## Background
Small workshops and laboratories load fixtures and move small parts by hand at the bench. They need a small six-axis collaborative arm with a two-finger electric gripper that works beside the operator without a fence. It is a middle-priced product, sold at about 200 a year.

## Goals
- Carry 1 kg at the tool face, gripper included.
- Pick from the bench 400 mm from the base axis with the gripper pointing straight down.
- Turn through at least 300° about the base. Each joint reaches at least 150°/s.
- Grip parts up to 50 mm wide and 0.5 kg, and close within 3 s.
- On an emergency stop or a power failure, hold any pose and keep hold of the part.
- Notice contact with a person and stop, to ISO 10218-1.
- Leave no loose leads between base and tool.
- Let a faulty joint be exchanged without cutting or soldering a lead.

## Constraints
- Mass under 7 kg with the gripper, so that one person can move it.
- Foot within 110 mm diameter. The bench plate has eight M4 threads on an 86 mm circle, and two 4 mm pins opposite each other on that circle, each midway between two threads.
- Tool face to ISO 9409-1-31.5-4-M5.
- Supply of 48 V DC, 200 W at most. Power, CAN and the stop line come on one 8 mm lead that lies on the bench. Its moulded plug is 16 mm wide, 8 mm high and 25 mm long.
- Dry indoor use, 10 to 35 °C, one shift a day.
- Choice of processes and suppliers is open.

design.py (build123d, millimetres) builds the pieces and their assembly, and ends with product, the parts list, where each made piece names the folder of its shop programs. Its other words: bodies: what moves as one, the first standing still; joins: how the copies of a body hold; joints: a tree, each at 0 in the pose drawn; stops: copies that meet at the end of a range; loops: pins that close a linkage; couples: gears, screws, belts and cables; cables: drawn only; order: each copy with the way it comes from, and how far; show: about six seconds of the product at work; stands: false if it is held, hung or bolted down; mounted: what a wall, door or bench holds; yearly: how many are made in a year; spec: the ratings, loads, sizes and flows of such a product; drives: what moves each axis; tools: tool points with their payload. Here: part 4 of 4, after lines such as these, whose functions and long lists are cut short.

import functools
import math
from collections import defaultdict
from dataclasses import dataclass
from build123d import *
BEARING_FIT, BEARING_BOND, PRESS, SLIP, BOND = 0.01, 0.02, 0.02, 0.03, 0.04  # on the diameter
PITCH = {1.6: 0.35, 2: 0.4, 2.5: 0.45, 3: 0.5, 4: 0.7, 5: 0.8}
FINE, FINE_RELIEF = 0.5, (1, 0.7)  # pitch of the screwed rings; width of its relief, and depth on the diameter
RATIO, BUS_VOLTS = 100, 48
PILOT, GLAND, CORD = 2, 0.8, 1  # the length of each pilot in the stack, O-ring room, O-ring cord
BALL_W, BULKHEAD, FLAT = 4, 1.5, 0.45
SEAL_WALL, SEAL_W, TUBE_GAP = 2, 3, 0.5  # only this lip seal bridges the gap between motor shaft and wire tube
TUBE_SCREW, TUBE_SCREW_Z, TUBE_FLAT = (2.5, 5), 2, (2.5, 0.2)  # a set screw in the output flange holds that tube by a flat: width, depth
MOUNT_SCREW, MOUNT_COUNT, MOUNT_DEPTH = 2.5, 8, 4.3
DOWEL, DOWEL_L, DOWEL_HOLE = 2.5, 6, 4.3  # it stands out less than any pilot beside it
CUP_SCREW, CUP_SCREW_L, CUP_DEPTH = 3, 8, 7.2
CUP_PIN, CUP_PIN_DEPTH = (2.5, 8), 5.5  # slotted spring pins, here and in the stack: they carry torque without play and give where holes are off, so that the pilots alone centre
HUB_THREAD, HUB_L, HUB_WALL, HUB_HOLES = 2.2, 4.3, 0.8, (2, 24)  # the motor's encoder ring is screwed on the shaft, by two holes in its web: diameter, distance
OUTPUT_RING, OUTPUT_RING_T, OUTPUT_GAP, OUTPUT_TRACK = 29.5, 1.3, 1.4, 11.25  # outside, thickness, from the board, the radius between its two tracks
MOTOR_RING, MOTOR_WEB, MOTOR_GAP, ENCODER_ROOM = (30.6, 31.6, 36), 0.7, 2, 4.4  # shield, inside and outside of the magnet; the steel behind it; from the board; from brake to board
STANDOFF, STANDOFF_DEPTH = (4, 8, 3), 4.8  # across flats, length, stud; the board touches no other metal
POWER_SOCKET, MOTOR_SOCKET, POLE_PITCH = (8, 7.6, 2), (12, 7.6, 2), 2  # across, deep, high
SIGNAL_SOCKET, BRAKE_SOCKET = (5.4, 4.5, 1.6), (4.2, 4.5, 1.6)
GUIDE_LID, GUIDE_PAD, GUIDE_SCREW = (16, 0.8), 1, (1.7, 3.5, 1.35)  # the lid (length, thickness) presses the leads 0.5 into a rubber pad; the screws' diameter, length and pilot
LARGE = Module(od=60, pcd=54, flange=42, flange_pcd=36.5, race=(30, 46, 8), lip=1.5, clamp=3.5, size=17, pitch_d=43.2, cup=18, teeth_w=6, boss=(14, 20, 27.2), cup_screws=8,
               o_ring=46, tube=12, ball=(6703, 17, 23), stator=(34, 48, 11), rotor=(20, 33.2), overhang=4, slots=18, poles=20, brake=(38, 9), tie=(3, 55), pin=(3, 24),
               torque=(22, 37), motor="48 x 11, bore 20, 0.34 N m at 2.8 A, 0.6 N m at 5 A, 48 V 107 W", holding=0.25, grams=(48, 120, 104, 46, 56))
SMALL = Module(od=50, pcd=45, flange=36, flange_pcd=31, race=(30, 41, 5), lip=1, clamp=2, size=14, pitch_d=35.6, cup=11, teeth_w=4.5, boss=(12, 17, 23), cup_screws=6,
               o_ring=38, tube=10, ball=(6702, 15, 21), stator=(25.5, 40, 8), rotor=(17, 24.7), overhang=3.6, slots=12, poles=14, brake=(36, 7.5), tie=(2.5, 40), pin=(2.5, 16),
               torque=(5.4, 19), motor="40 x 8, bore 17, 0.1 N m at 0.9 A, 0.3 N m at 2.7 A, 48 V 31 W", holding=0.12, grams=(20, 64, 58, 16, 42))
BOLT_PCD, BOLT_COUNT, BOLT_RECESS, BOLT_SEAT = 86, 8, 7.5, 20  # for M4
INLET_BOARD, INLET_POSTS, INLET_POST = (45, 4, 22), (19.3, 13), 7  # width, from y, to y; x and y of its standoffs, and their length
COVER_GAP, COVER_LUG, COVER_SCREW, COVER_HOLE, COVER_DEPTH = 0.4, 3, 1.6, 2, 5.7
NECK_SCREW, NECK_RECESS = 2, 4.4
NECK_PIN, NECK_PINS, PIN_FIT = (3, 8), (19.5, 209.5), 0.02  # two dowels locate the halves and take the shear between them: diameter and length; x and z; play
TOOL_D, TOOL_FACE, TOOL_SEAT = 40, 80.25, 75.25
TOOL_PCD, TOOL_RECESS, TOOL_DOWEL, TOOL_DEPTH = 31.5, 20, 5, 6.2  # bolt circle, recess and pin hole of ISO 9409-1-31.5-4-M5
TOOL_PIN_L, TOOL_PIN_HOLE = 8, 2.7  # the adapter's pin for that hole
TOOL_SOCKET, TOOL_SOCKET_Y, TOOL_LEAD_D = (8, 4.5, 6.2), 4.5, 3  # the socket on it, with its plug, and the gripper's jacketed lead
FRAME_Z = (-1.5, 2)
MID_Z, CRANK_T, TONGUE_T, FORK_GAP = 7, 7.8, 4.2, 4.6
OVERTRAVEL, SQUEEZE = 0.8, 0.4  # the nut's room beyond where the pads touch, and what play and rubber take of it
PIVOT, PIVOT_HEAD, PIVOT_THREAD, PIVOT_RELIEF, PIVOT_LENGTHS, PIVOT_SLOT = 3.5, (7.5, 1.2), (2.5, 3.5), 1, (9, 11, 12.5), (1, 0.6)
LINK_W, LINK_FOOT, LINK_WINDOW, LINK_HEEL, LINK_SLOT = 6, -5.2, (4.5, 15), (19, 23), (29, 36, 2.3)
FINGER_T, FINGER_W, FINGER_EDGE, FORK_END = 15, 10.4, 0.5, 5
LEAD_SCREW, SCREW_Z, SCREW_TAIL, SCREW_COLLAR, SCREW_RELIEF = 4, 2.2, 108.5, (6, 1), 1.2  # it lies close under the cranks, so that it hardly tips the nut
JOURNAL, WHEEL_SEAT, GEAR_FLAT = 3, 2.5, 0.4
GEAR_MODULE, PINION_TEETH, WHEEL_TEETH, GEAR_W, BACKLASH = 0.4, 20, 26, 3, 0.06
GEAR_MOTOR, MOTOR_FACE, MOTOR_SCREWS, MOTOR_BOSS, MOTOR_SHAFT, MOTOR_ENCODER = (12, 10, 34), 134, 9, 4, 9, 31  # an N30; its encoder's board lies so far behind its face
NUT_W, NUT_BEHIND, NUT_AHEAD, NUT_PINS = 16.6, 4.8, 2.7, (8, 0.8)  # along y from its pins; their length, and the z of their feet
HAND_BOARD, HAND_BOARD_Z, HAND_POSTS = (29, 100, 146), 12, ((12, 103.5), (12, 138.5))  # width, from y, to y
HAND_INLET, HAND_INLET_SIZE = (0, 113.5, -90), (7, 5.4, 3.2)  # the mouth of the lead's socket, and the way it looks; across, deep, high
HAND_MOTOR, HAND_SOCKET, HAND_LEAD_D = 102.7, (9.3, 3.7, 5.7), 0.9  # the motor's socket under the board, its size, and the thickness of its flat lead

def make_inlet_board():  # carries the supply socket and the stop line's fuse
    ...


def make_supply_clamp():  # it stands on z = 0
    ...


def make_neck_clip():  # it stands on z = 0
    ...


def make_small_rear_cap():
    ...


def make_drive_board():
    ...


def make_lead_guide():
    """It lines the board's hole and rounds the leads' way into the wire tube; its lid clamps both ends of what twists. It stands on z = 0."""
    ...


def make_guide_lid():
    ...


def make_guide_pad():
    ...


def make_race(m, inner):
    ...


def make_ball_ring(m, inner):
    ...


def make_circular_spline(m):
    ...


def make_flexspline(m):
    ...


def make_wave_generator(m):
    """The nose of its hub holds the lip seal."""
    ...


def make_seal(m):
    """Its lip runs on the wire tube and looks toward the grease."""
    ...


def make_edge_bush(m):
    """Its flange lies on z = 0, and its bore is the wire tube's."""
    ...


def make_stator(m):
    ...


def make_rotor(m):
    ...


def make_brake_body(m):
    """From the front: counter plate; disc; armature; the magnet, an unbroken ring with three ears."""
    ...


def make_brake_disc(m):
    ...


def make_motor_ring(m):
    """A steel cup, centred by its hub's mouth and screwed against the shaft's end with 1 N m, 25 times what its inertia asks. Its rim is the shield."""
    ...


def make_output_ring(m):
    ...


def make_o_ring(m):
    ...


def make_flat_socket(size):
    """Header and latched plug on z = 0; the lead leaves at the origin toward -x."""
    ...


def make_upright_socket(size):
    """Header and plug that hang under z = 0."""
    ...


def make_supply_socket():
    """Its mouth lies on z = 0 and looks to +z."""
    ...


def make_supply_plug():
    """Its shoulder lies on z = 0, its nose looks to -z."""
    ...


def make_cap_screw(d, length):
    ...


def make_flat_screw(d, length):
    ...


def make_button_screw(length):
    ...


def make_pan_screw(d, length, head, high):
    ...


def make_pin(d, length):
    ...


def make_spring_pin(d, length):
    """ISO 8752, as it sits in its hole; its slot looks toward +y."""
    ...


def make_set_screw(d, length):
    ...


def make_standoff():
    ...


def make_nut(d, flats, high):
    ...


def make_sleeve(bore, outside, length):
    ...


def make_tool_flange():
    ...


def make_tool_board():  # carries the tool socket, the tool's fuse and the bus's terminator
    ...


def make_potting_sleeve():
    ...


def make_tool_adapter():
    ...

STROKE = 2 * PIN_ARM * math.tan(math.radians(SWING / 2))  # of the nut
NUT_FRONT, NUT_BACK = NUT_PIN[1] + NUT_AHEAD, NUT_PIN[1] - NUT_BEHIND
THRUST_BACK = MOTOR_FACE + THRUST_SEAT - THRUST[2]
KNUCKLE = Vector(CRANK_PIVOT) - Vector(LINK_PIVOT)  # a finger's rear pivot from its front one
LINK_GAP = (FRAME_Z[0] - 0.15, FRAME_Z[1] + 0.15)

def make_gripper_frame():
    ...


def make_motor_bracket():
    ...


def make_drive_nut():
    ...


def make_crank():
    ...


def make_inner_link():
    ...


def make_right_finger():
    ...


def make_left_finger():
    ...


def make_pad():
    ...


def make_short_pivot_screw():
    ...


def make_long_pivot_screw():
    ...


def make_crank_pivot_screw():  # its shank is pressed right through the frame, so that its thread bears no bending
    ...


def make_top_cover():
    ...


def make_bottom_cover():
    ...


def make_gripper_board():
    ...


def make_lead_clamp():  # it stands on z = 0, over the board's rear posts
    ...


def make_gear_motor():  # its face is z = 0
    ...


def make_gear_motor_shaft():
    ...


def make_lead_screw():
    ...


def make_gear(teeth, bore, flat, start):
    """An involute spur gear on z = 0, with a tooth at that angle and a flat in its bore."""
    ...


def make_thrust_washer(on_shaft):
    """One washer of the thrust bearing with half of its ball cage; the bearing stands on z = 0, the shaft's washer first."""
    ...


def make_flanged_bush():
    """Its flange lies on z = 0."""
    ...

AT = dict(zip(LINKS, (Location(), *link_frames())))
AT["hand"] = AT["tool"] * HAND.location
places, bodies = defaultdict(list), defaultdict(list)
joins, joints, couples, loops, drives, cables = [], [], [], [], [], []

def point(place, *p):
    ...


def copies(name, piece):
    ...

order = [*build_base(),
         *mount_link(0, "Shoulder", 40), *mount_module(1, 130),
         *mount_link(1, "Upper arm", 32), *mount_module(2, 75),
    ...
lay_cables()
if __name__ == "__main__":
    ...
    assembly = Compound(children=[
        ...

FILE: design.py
        *copies("Small rear cap", make_small_rear_cap()),  # Small rear cap
        *copies("Small race outer ring", make_race(SMALL, False)),  # Small race outer ring
        *copies("Small race inner ring", make_race(SMALL, True)),  # Small race inner ring
        *copies("Small ball bearing outer ring", make_ball_ring(SMALL, False)),  # Small ball bearing outer ring
        *copies("Small ball bearing inner ring", make_ball_ring(SMALL, True)),  # Small ball bearing inner ring
        *copies("Small circular spline", make_circular_spline(SMALL)),  # Small circular spline
        *copies("Small flexspline", make_flexspline(SMALL)),  # Small flexspline
        *copies("Small wave generator", make_wave_generator(SMALL)),  # Small wave generator
        *copies("Small stator", make_stator(SMALL)),  # Small stator
        *copies("Small rotor", make_rotor(SMALL)),  # Small rotor
        *copies("Small brake body", make_brake_body(SMALL)),  # Small brake body
        *copies("Small brake disc", make_brake_disc(SMALL)),  # Small brake disc
        *copies("Small motor encoder ring", make_motor_ring(SMALL)),  # Small motor encoder ring
        *copies("Small output encoder ring", make_output_ring(SMALL)),  # Small output encoder ring
        *copies("Small tube seal", make_seal(SMALL)),  # Small tube seal
        *copies("Small edge bush", make_edge_bush(SMALL)),  # Small edge bush
        *copies("Small stack pin", make_spring_pin(*SMALL.pin)),  # Small stack pin
        *copies("Small O-ring", make_o_ring(SMALL)),  # Small O-ring
        *copies("Small tie screw", make_cap_screw(*SMALL.tie)),  # Small tie screw
        *copies("Drive board", make_drive_board()),  # Drive board
        *copies("Lead guide", make_lead_guide()),  # Lead guide
        *copies("Guide lid", make_guide_lid()),  # Guide lid
        *copies("Guide pad", make_guide_pad()),  # Guide pad
        *copies("Standoff", make_standoff()),  # Standoff
        *copies("Bus socket", make_flat_socket(POWER_SOCKET)),  # Bus socket
        *copies("Signal socket", make_flat_socket(SIGNAL_SOCKET)),  # Signal socket
        *copies("Brake socket", make_flat_socket(BRAKE_SOCKET)),  # Brake socket
        *copies("Supply socket", make_supply_socket()),  # Supply socket
        *copies("Supply plug", make_supply_plug()),  # Supply plug
        *copies("Supply clamp", make_supply_clamp()),  # Supply clamp
        *copies("Inlet board", make_inlet_board()),  # Inlet board
        *copies("Inlet standoff", make_nut(2, STANDOFF[0], INLET_POST)),  # Inlet standoff
        *copies("Neck clip", make_neck_clip()),  # Neck clip
        *copies("Motor socket", make_flat_socket(MOTOR_SOCKET)),  # Motor socket
        *copies("Tool flange", make_tool_flange()),  # Tool flange
        *copies("Tool board", make_tool_board()),  # Tool board
        *copies("Tool socket", make_upright_socket(TOOL_SOCKET)),  # Tool socket
        *copies("Potting sleeve", make_potting_sleeve()),  # Potting sleeve
        *copies("Tool adapter", make_tool_adapter()),  # Tool adapter
        *copies("Gripper frame", make_gripper_frame()),  # Gripper frame
        *copies("Motor bracket", make_motor_bracket()),  # Motor bracket
        *copies("Drive nut", make_drive_nut()),  # Drive nut
        *copies("Crank", make_crank()),  # Crank
        *copies("Inner link", make_inner_link()),  # Inner link
        *copies("Right finger", make_right_finger()),  # Right finger
        *copies("Left finger", make_left_finger()),  # Left finger
        *copies("Pad", make_pad()),  # Pad
        *copies("Short pivot screw", make_short_pivot_screw()),  # Short pivot screw
        *copies("Long pivot screw", make_long_pivot_screw()),  # Long pivot screw
        *copies("Crank pivot screw", make_crank_pivot_screw()),  # Crank pivot screw
        *copies("Top cover", make_top_cover()),  # Top cover
        *copies("Bottom cover", make_bottom_cover()),  # Bottom cover
        *copies("Gripper board", make_gripper_board()),  # Gripper board
        *copies("Gear motor", make_gear_motor()),  # Gear motor
        *copies("Gear motor shaft", make_gear_motor_shaft()),  # Gear motor shaft
        *copies("Pinion", make_gear(PINION_TEETH, JOURNAL + BEARING_BOND, JOURNAL / 2 - GEAR_FLAT, -90)),  # Pinion
        *copies("Wheel", make_gear(WHEEL_TEETH, WHEEL_SEAT, WHEEL_SEAT / 2 - GEAR_FLAT, 90 + 180 / WHEEL_TEETH)),  # Wheel
        *copies("Lead screw", make_lead_screw()),  # Lead screw
        *copies("Lead screw bush", make_flanged_bush()),  # Lead screw bush
        *copies("Thrust bearing shaft washer", make_thrust_washer(True)),  # Thrust bearing shaft washer
        *copies("Thrust bearing housing washer", make_thrust_washer(False)),  # Thrust bearing housing washer
        *copies("Lead clamp", make_lead_clamp()),  # Lead clamp
        *copies("Gripper socket", make_flat_socket(HAND_INLET_SIZE)),  # Gripper socket
        *copies("Gripper motor socket", make_upright_socket(HAND_SOCKET)),  # Gripper motor socket
        *copies("Crank washer", make_sleeve(3.7, 7, 1)),  # Crank washer
        *copies("Board spacer", make_sleeve(2.2, 4, HAND_BOARD_Z - FRAME_Z[1])),  # Board spacer
        *copies("Module screw", make_flat_screw(MOUNT_SCREW, 8)),  # Module screw
        *copies("Link screw", make_cap_screw(MOUNT_SCREW, 8)),  # Link screw
        *copies("Flange screw", make_cap_screw(MOUNT_SCREW, 6)),  # Flange screw
        *copies("Flexspline screw", make_cap_screw(CUP_SCREW, CUP_SCREW_L)),  # Flexspline screw
        *copies("Flexspline pin", make_spring_pin(*CUP_PIN)),  # Flexspline pin
        *copies("Brake screw", make_cap_screw(2, 5)),  # Brake screw
        *copies("Tube screw", make_set_screw(*TUBE_SCREW)),  # Tube screw
        *copies("Guide screw", make_pan_screw(*GUIDE_SCREW[:2], 3, 0.5)),  # Guide screw
        *copies("Pan screw", make_pan_screw(2, 5, 4, 1.6)),  # Pan screw
        *copies("Dowel", make_pin(DOWEL, DOWEL_L)),  # Dowel
        *copies("Base plate screw", make_button_screw(6)),  # Base plate screw
        *copies("Cover screw", make_cap_screw(COVER_SCREW, 8)),  # Cover screw
        *copies("Lid screw", make_cap_screw(COVER_SCREW, 10)),  # Lid screw
        *copies("Neck screw", make_cap_screw(NECK_SCREW, 8)),  # Neck screw
        *copies("Clip screw", make_cap_screw(2, 5)),  # Clip screw
        *copies("Inlet screw", make_pan_screw(2, 4, 4, 1.6)),  # Inlet screw
        *copies("Grip screw", make_pan_screw(2.2, 9.5, 4.2, 1.8)),  # Grip screw
        *copies("Barrel screw 10", make_cap_screw(1.6, 10)),  # Barrel screw 10
        *copies("Barrel screw 12", make_cap_screw(1.6, 12)),  # Barrel screw 12
        *copies("Tail screw", make_cap_screw(3, 8)),  # Tail screw
        *copies("Neck pin", make_pin(*NECK_PIN)),  # Neck pin
        *copies("Tool pin", make_pin(TOOL_DOWEL, TOOL_PIN_L)),  # Tool pin
        *copies("Nut pin", make_pin(DOWEL, NUT_PINS[0])),  # Nut pin
        *copies("Pivot washer", make_sleeve(2.7, 6, 0.5)),  # Pivot washer
        *copies("Pivot nut", make_nut(PIVOT_THREAD[0], 5, 2)),  # Pivot nut
        *copies("Collar screw", make_flat_screw(2, 12)),  # Collar screw
        *copies("Flat screw", make_flat_screw(2, 8)),  # Flat screw
        *copies("Tang screw", make_cap_screw(3, 12)),  # Tang screw
        *copies("Motor screw", make_pan_screw(1.6, 4, 3.2, 1.3)),  # Motor screw
        *copies("Spacer screw", make_pan_screw(2, 14, 4, 1.6)),  # Spacer screw
        *copies("Clamp screw", make_pan_screw(2, 16, 4, 1.6)),  # Clamp screw
        *copies("Gripper cover screw", make_pan_screw(2.2, 16, 4.2, 1.8)),  # Gripper cover screw
    ])

# ================================================================ the product
WHITE, NAVY, DARK = "#f4f4f6 paint", "#1d3468 paint", "#37342f anodised aluminium"
CAST, BAR, HARD, STEEL, TUBE = "aluminium A356", "aluminium 6061-T6", "aluminium 7075-T6", "alloy steel 42CrMo4", "stainless steel 304"


def made(material, finish, *names, **more):
    return {name: {"folder": name.lower().replace(" ", "_"), "material": material, "finish": finish, **more} for name in names}


def bought(name, material, finish, grams, **more):
    return {"bought": name, "material": material, "finish": finish, "grams": round(grams, 2), **more}


def thread(d, x, y, start, end, male=False):
    return {"male": male, "d": d, "pitch": PITCH[d], "from": [x, y, start], "to": [x, y, end]}


def fine_thread(d, start, end, male=False):
    return [{"male": male, "d": d, "pitch": FINE, "from": [0, 0, start], "to": [0, 0, end]}]


def spring_pin(d, length):
    return bought(f"slotted spring pin ISO 8752 {d} x {length}, heavy duty", "spring steel", "oiled spring steel", 0.0037 * d * d * length, flexible=True)


def pivot_threads(points, start, end, male=False):
    return [thread(PIVOT_THREAD[0], x, y, start, end, male) for x, y in points]


def module_pieces(size, m):
    race, gears, stator, rotor, brake = m.grams
    crossed = f"slim crossed roller bearing {m.race[0]} x {m.race[1]} x {m.race[2]}, sealed"
    ball = f"thin section ball bearing {m.ball[0]}-2RS, {m.ball[1]} x {m.ball[2]} x {BALL_W}"
    reducer = f"short cup strain wave reducer, component set, size {m.size}, {RATIO}:1, {m.torque[0]} N m"
    motor, holder = f"frameless brushless motor {m.motor}", f"slim spring brake {m.brake[0]} x {m.brake[1]}, {m.holding} N m, 48 V 4 W"
    units = {"race outer ring": bought(crossed, "steel", "steel", 0.56 * race), "race inner ring": bought(crossed, "steel", "steel", 0.44 * race),
             "ball bearing outer ring": bought(ball, "steel", "steel", 2.2), "ball bearing inner ring": bought(ball, "steel", "steel", 1.6),
             "circular spline": bought(reducer, "cast iron", "blackened steel", 0.42 * gears), "flexspline": bought(reducer, "steel", "steel", 0.14 * gears), "wave generator": bought(reducer, "steel", "steel", 0.44 * gears),
             "stator": bought(motor, "steel", "copper", stator), "rotor": bought(motor, "steel", "nickel", rotor),
             "brake body": bought(holder, "steel", "blackened steel", 0.92 * brake),
             "brake disc": bought(holder, "steel", "steel", 0.08 * brake),
             "motor encoder ring": bought(f"encoder magnet ring {MOTOR_RING[2]}, {m.poles} poles, on a steel shield cup with threaded hub", "steel", "dark grey plastic", 8,
                                          threads=fine_thread(m.hub_thread, m.shaft_end + HUB_THREAD + FINE_RELIEF[0] / 2, m.shaft_end)),
             "output encoder ring": bought(f"nonius encoder magnet ring {OUTPUT_RING} x {OUTPUT_RING_T}, 32 and 31 pole pairs, on a steel disc", "steel", "dark grey plastic", 4),
             "tube seal": bought(f"rotary shaft seal, type G, {m.tube} x {m.tube + 2 * SEAL_WALL} x {SEAL_W}, NBR", "rubber NBR", "black rubber", 0.5),
             "edge bush": bought(f"push-in cable bush for a {m.tube} hole, nylon", "PA6", "black plastic", 0.02 * m.tube),
             "stack pin": spring_pin(*m.pin),
             "O-ring": {"bought": f"ORING {m.o_ring}x{CORD}"}, "tie screw": {"bought": f"ISO4762 M{m.tie[0]}x{m.tie[1]}"}}
    named = lambda *pieces: [f"{size} {piece}" for piece in pieces]
    return {**made(HARD, "aluminium", *named("bearing housing")), **made(BAR, "aluminium", *named("clamp ring", "motor housing", "rear cap")),
            **made(HARD, "aluminium", *named("output flange"), threads=fine_thread(m.race[0], m.race_back, m.cup_top, True)),
            **made(STEEL, "steel", *named("inner clamp"), threads=fine_thread(m.race[0], m.race_back, m.cup_top)),
            **made(STEEL, "steel", *named("motor shaft"), threads=fine_thread(m.hub_thread, m.shaft_end + HUB_THREAD, m.shaft_end, True)),
            **made(TUBE, "steel", *named("wire tube")), **{f"{size} {piece}": entry for piece, entry in units.items()}}


GEAR_MOTOR_NAME = "N30 gear motor 12 V 0.45 A, 50:1, 600 rpm, 0.045 N m, 0.15 N m stalled, with Hall encoder"
THRUST_NAME = "miniature thrust ball bearing F3-8M, 3 x 8 x 3.5"
SCREWS = {"Module screw": "ISO10642 M2.5x8", "Link screw": "ISO4762 M2.5x8", "Flange screw": "ISO4762 M2.5x6", "Flexspline screw": "ISO4762 M3x8", "Brake screw": "ISO4762 M2x5", "Pan screw": "ISO7045 M2x5",
          "Base plate screw": "ISO7380 M3x6", "Cover screw": "ISO4762 M1.6x8", "Tail screw": "ISO4762 M3x8", "Barrel screw 10": "ISO4762 M1.6x10", "Barrel screw 12": "ISO4762 M1.6x12", "Collar screw": "ISO10642 M2x12",
          "Flat screw": "ISO10642 M2x8", "Tang screw": "ISO4762 M3x12", "Motor screw": "ISO7045 M1.6x4", "Spacer screw": "ISO7045 M2x14", "Clamp screw": "ISO7045 M2x16", "Gripper cover screw": "TAPPING 2.2x16",
          "Tube screw": "ISO4026 M2.5x5", "Neck screw": "ISO4762 M2x8", "Lid screw": "ISO4762 M1.6x10", "Clip screw": "ISO4762 M2x5", "Inlet screw": "ISO7045 M2x4", "Grip screw": "TAPPING 2.2x9.5",
          "Pivot washer": "ISO7089 M2.5", "Pivot nut": "ISO4032 M2.5",
          "Dowel": "ISO2338 2.5x6", "Nut pin": "ISO2338 2.5x8", "Neck pin": "ISO2338 3x8", "Tool pin": "ISO2338 5x8"}

product = {
    "name": "Ti5 six-axis collaborative arm, 1 kg, with two-finger gripper",
    "yearly": 200,
    "pieces": {
        **made(BAR, WHITE, "Base", "Tool adapter"),
        **made(CAST, WHITE, "Shoulder", "Upper arm", "Elbow", "Forearm back", "Forearm front", "Wrist"),  # heat-treated to T6 before machining, which no step names
        **made("PA12", NAVY, "Shoulder cover", "Upper arm cover", "Elbow cover", "Wrist cover", "Top cover", "Bottom cover"),
        **made("PA12", "white plastic", "Lead guide", "Lead clamp", "Neck clip", "Potting sleeve"), **made("PA12", "black plastic", "Supply clamp"),
        **made(TUBE, "steel", "Guide lid"), **made("rubber NBR", "black rubber", "Guide pad"),
        **made("galvanised steel DX51D", "zinc steel", "Base plate"),
        **module_pieces("Large", LARGE), **module_pieces("Small", SMALL),
        **made("FR4", "green plastic", "Drive board", "Gripper board", "Inlet board", "Tool board"),
        **made(BAR, "aluminium", "Tool flange", "Gripper frame", "Motor bracket"),
        **made(BAR, "aluminium", "Inner link", threads=pivot_threads([(0, 0)], LINK_GAP[0], LINK_FOOT)),
        **made(BAR, "aluminium", "Right finger", threads=pivot_threads([(0, 0), (KNUCKLE.X, KNUCKLE.Y)], -FORK_GAP / 2, -FINGER_T / 2)),
        **made(BAR, "aluminium", "Left finger", threads=pivot_threads([(0, 0), (-KNUCKLE.X, KNUCKLE.Y)], -FORK_GAP / 2, -FINGER_T / 2)),
        **made(HARD, DARK, "Crank"), **made("rubber NBR", "black rubber", "Pad"),
        **made("brass C360", "brass", "Drive nut", threads=[{**thread(LEAD_SCREW, 0, 0, 0, 0), "from": [0, NUT_FRONT, SCREW_Z], "to": [0, NUT_BACK, SCREW_Z]}]),
        **made(STEEL, "steel", "Lead screw", threads=[thread(LEAD_SCREW, 0, 0, SCREW_TAIL, THRUST_BACK - SCREW_COLLAR[1], True)]),
        **{name: made(STEEL, "blackened steel", name, threads=pivot_threads([(0, 0)], -length, -length - PIVOT_THREAD[1], True))[name]
           for name, length in zip(("Short pivot screw", "Long pivot screw", "Crank pivot screw"), PIVOT_LENGTHS)},
        # a header and its plug are drawn as one; the plugs of the bus leads pass a wire tube one after the other, so finished leads go through the joints
        "Bus socket": bought("Pico-Lock 2.0 header and latched plug, 2 poles, 6.5 A", "PA6", "black plastic", 0.25),
        "Motor socket": bought("Pico-Lock 2.0 header and latched plug, 4 poles, 6.5 A", "PA6", "black plastic", 0.4),
        "Signal socket": bought("Pico-EZmate 1.2 header and keyed plug, 3 poles, 1.5 A", "PA6", "black plastic", 0.06),
        "Brake socket": bought("Pico-EZmate 1.2 header and keyed plug, 2 poles, 1.5 A", "PA6", "black plastic", 0.05),
        "Gripper motor socket": bought("PicoBlade 1.25 header and keyed plug, 6 poles, 1 A", "PA6", "white plastic", 0.25),
        "Gripper socket": bought("Pico-Clasp 1.0 header and keyed plug, 5 poles, 1 A", "PA6", "white plastic", 0.2),
        "Tool socket": bought("Pico-Clasp 1.0 upright header and latched plug, 6 poles, 1 A", "PA6", "white plastic", 0.3),
        "Supply socket": bought("XT30 (2+4) right-angle board socket, power, CAN and stop line, 15 A", "PA6", "black plastic", 2),
        "Supply plug": bought("XT30 (2+4) moulded plug on an 8 mm supply lead, 15 A", "TPE", "black rubber", 6),
        "Inlet standoff": bought("hexagon standoff M2 x 7, female at both ends", "brass", "nickel", 0.65, threads=[thread(2, 0, 0, 0, INLET_POST)]),
        "Standoff": bought("hexagon standoff M2 x 8, male and female", "brass", "nickel", 0.8, threads=[thread(2, 0, 0, 0, -STANDOFF[2], True), thread(2, 0, 0, STANDOFF[1], STANDOFF[2])]),
        "Gear motor": bought(GEAR_MOTOR_NAME, "steel", "steel", 14, threads=[thread(1.6, side * MOTOR_SCREWS / 2, 0, 0, -2.2) for side in (1, -1)]),
        "Gear motor shaft": bought(GEAR_MOTOR_NAME, "steel", "steel", 0.7),
        "Pinion": bought(f"spur gear, module {GEAR_MODULE}, {PINION_TEETH} teeth, {GEAR_W} wide, bore {JOURNAL} with flat", "steel", "steel", 1),
        "Wheel": bought(f"spur gear, module {GEAR_MODULE}, {WHEEL_TEETH} teeth, {GEAR_W} wide, bore {WHEEL_SEAT} with flat", "brass", "brass", 2),
        "Thrust bearing shaft washer": bought(THRUST_NAME, "steel", "steel", 0.45), "Thrust bearing housing washer": bought(THRUST_NAME, "steel", "steel", 0.45),
        "Lead screw bush": bought("flanged plain bush 3 x 4.5 x 5, flange 7.5, plastic", "acetal (POM)", "dark grey plastic", 0.1),
        "Crank washer": bought("PTFE washer 3.7 x 7 x 1", "PTFE", "white plastic", 0.07),
        "Board spacer": bought("spacer sleeve 2.2 x 4 x 10", "aluminium", "aluminium", 0.24),
        "Flexspline pin": spring_pin(*CUP_PIN),
        "Guide screw": bought("thread-forming screw for plastics 1.7 x 3.5, low head 3 x 0.5", "steel", "blackened steel", 0.07,
                              threads=[{"male": True, "d": GUIDE_SCREW[0], "pitch": -0.5, "from": [0, 0, 0], "to": [0, 0, -GUIDE_SCREW[1]]}]),
        **{name: {"bought": standard} for name, standard in SCREWS.items()},
    },
    "bodies": {"base": bodies["base"], **bodies},
    "joins": joins,  # glue in a module is retaining compound; every screw in metal also has thread locker, which no join names
    "joints": joints,  # the controller limits the ranges, and keeps forearm, wrist and gripper 100 off the shoulder and the base, and the forearm's far end, wrist and gripper 100 off the upper arm
    "stops": [{"joint": "grip", "at": 0, "between": ["Drive nut-1", "Gripper frame-1"]}, {"joint": "grip", "at": STROKE + SQUEEZE, "between": ["Pad-1", "Pad-2"]}],
    "loops": loops,
    "couples": couples,
    "drives": drives,
    "tools": [{"on": "Tool flange-1", "at": point(AT["tool"], 0, 0, TOOL_FACE), "payload_kg": 1}],
    # Power, 48 V, 3.6 A: from the outside supply, with its 6.3 A fuse, braking clamp and stop relay, to the inlet board, then by a daisy chain of AWG 20 leads (red and black)
    # to the six drive boards and the tool board. The controller shares the 3.6 A out; a bridge draws its motor's power, not its phase current.
    # Stop line, 48 V, 0.55 A: from a second contact of that relay through a quick 1 A fuse on the inlet board, then with CANH and CANL in the grey lead.
    # It alone feeds the six brake coils and holds the gate drivers' and the gripper's enable high.
    # Tool board: it ends the CAN bus, and gives the tool socket 48 V through a 0.75 A fuse and the stop line through 22 k. The gripper's white lead, five of AWG 28 in a jacket, plugs in there.
    # The stop button drops the relay: all brakes close and all bridges go open, whatever a turning motor feeds back and whatever the firmware does.
    # Each drive board: three-phase bridge (limited to 5 A, each shunt read by a pair of tracks of its own) to the stator by the three orange leads; a low-side switch (0.09 A) to the brake by the blue lead; 5 V, 0.15 A from its 60 V step-down converter
    # for the nonius sensor over the output's ring; 3.3 V, 0.1 A from that for controller, CAN transceiver and the angle sensor over the motor's ring.
    # Gripper board: 12 V, 0.6 A from its 60 V step-down converter for the H-bridge; 3.3 V, 0.03 A for controller, transceiver, lamp and Hall encoder. A flat six-core lead reaches gear motor and encoder.
    # Each CAN transceiver, on the drive boards and the gripper board, has a two-line suppressor at its socket.
    "cables": cables,
    "order": order,
    "show": [{"move": {"J1": -45, "J2": 22, "J3": -8, "J4": -10, "J5": 30}, "seconds": 1.2},
             {"move": {"grip": 6}, "seconds": 1.1},
             {"move": {"J1": 20, "J2": -35, "J3": -45, "J4": 80, "J5": -50, "J6": 90}, "seconds": 1.4},
             {"move": {"J1": 135, "J2": 25, "J3": -10, "J4": -10, "J5": 30, "J6": -90}, "seconds": 1.5},
             {"move": {"grip": 0}, "seconds": 1.1},
             {"move": {"J1": 0, "J2": 0, "J3": 0, "J4": 0, "J5": 0, "J6": 0}, "seconds": 1.3}],
    "stands": False,
    "mounted": ["Base-1"],
    "spec": {"grams": 5000,
             "volts": BUS_VOLTS, "watts": 200,
             "mates": [["Base-1", f"PCD {BOLT_PCD}"], ["Tool flange-1", f"PCD {TOOL_PCD}"]]},
}
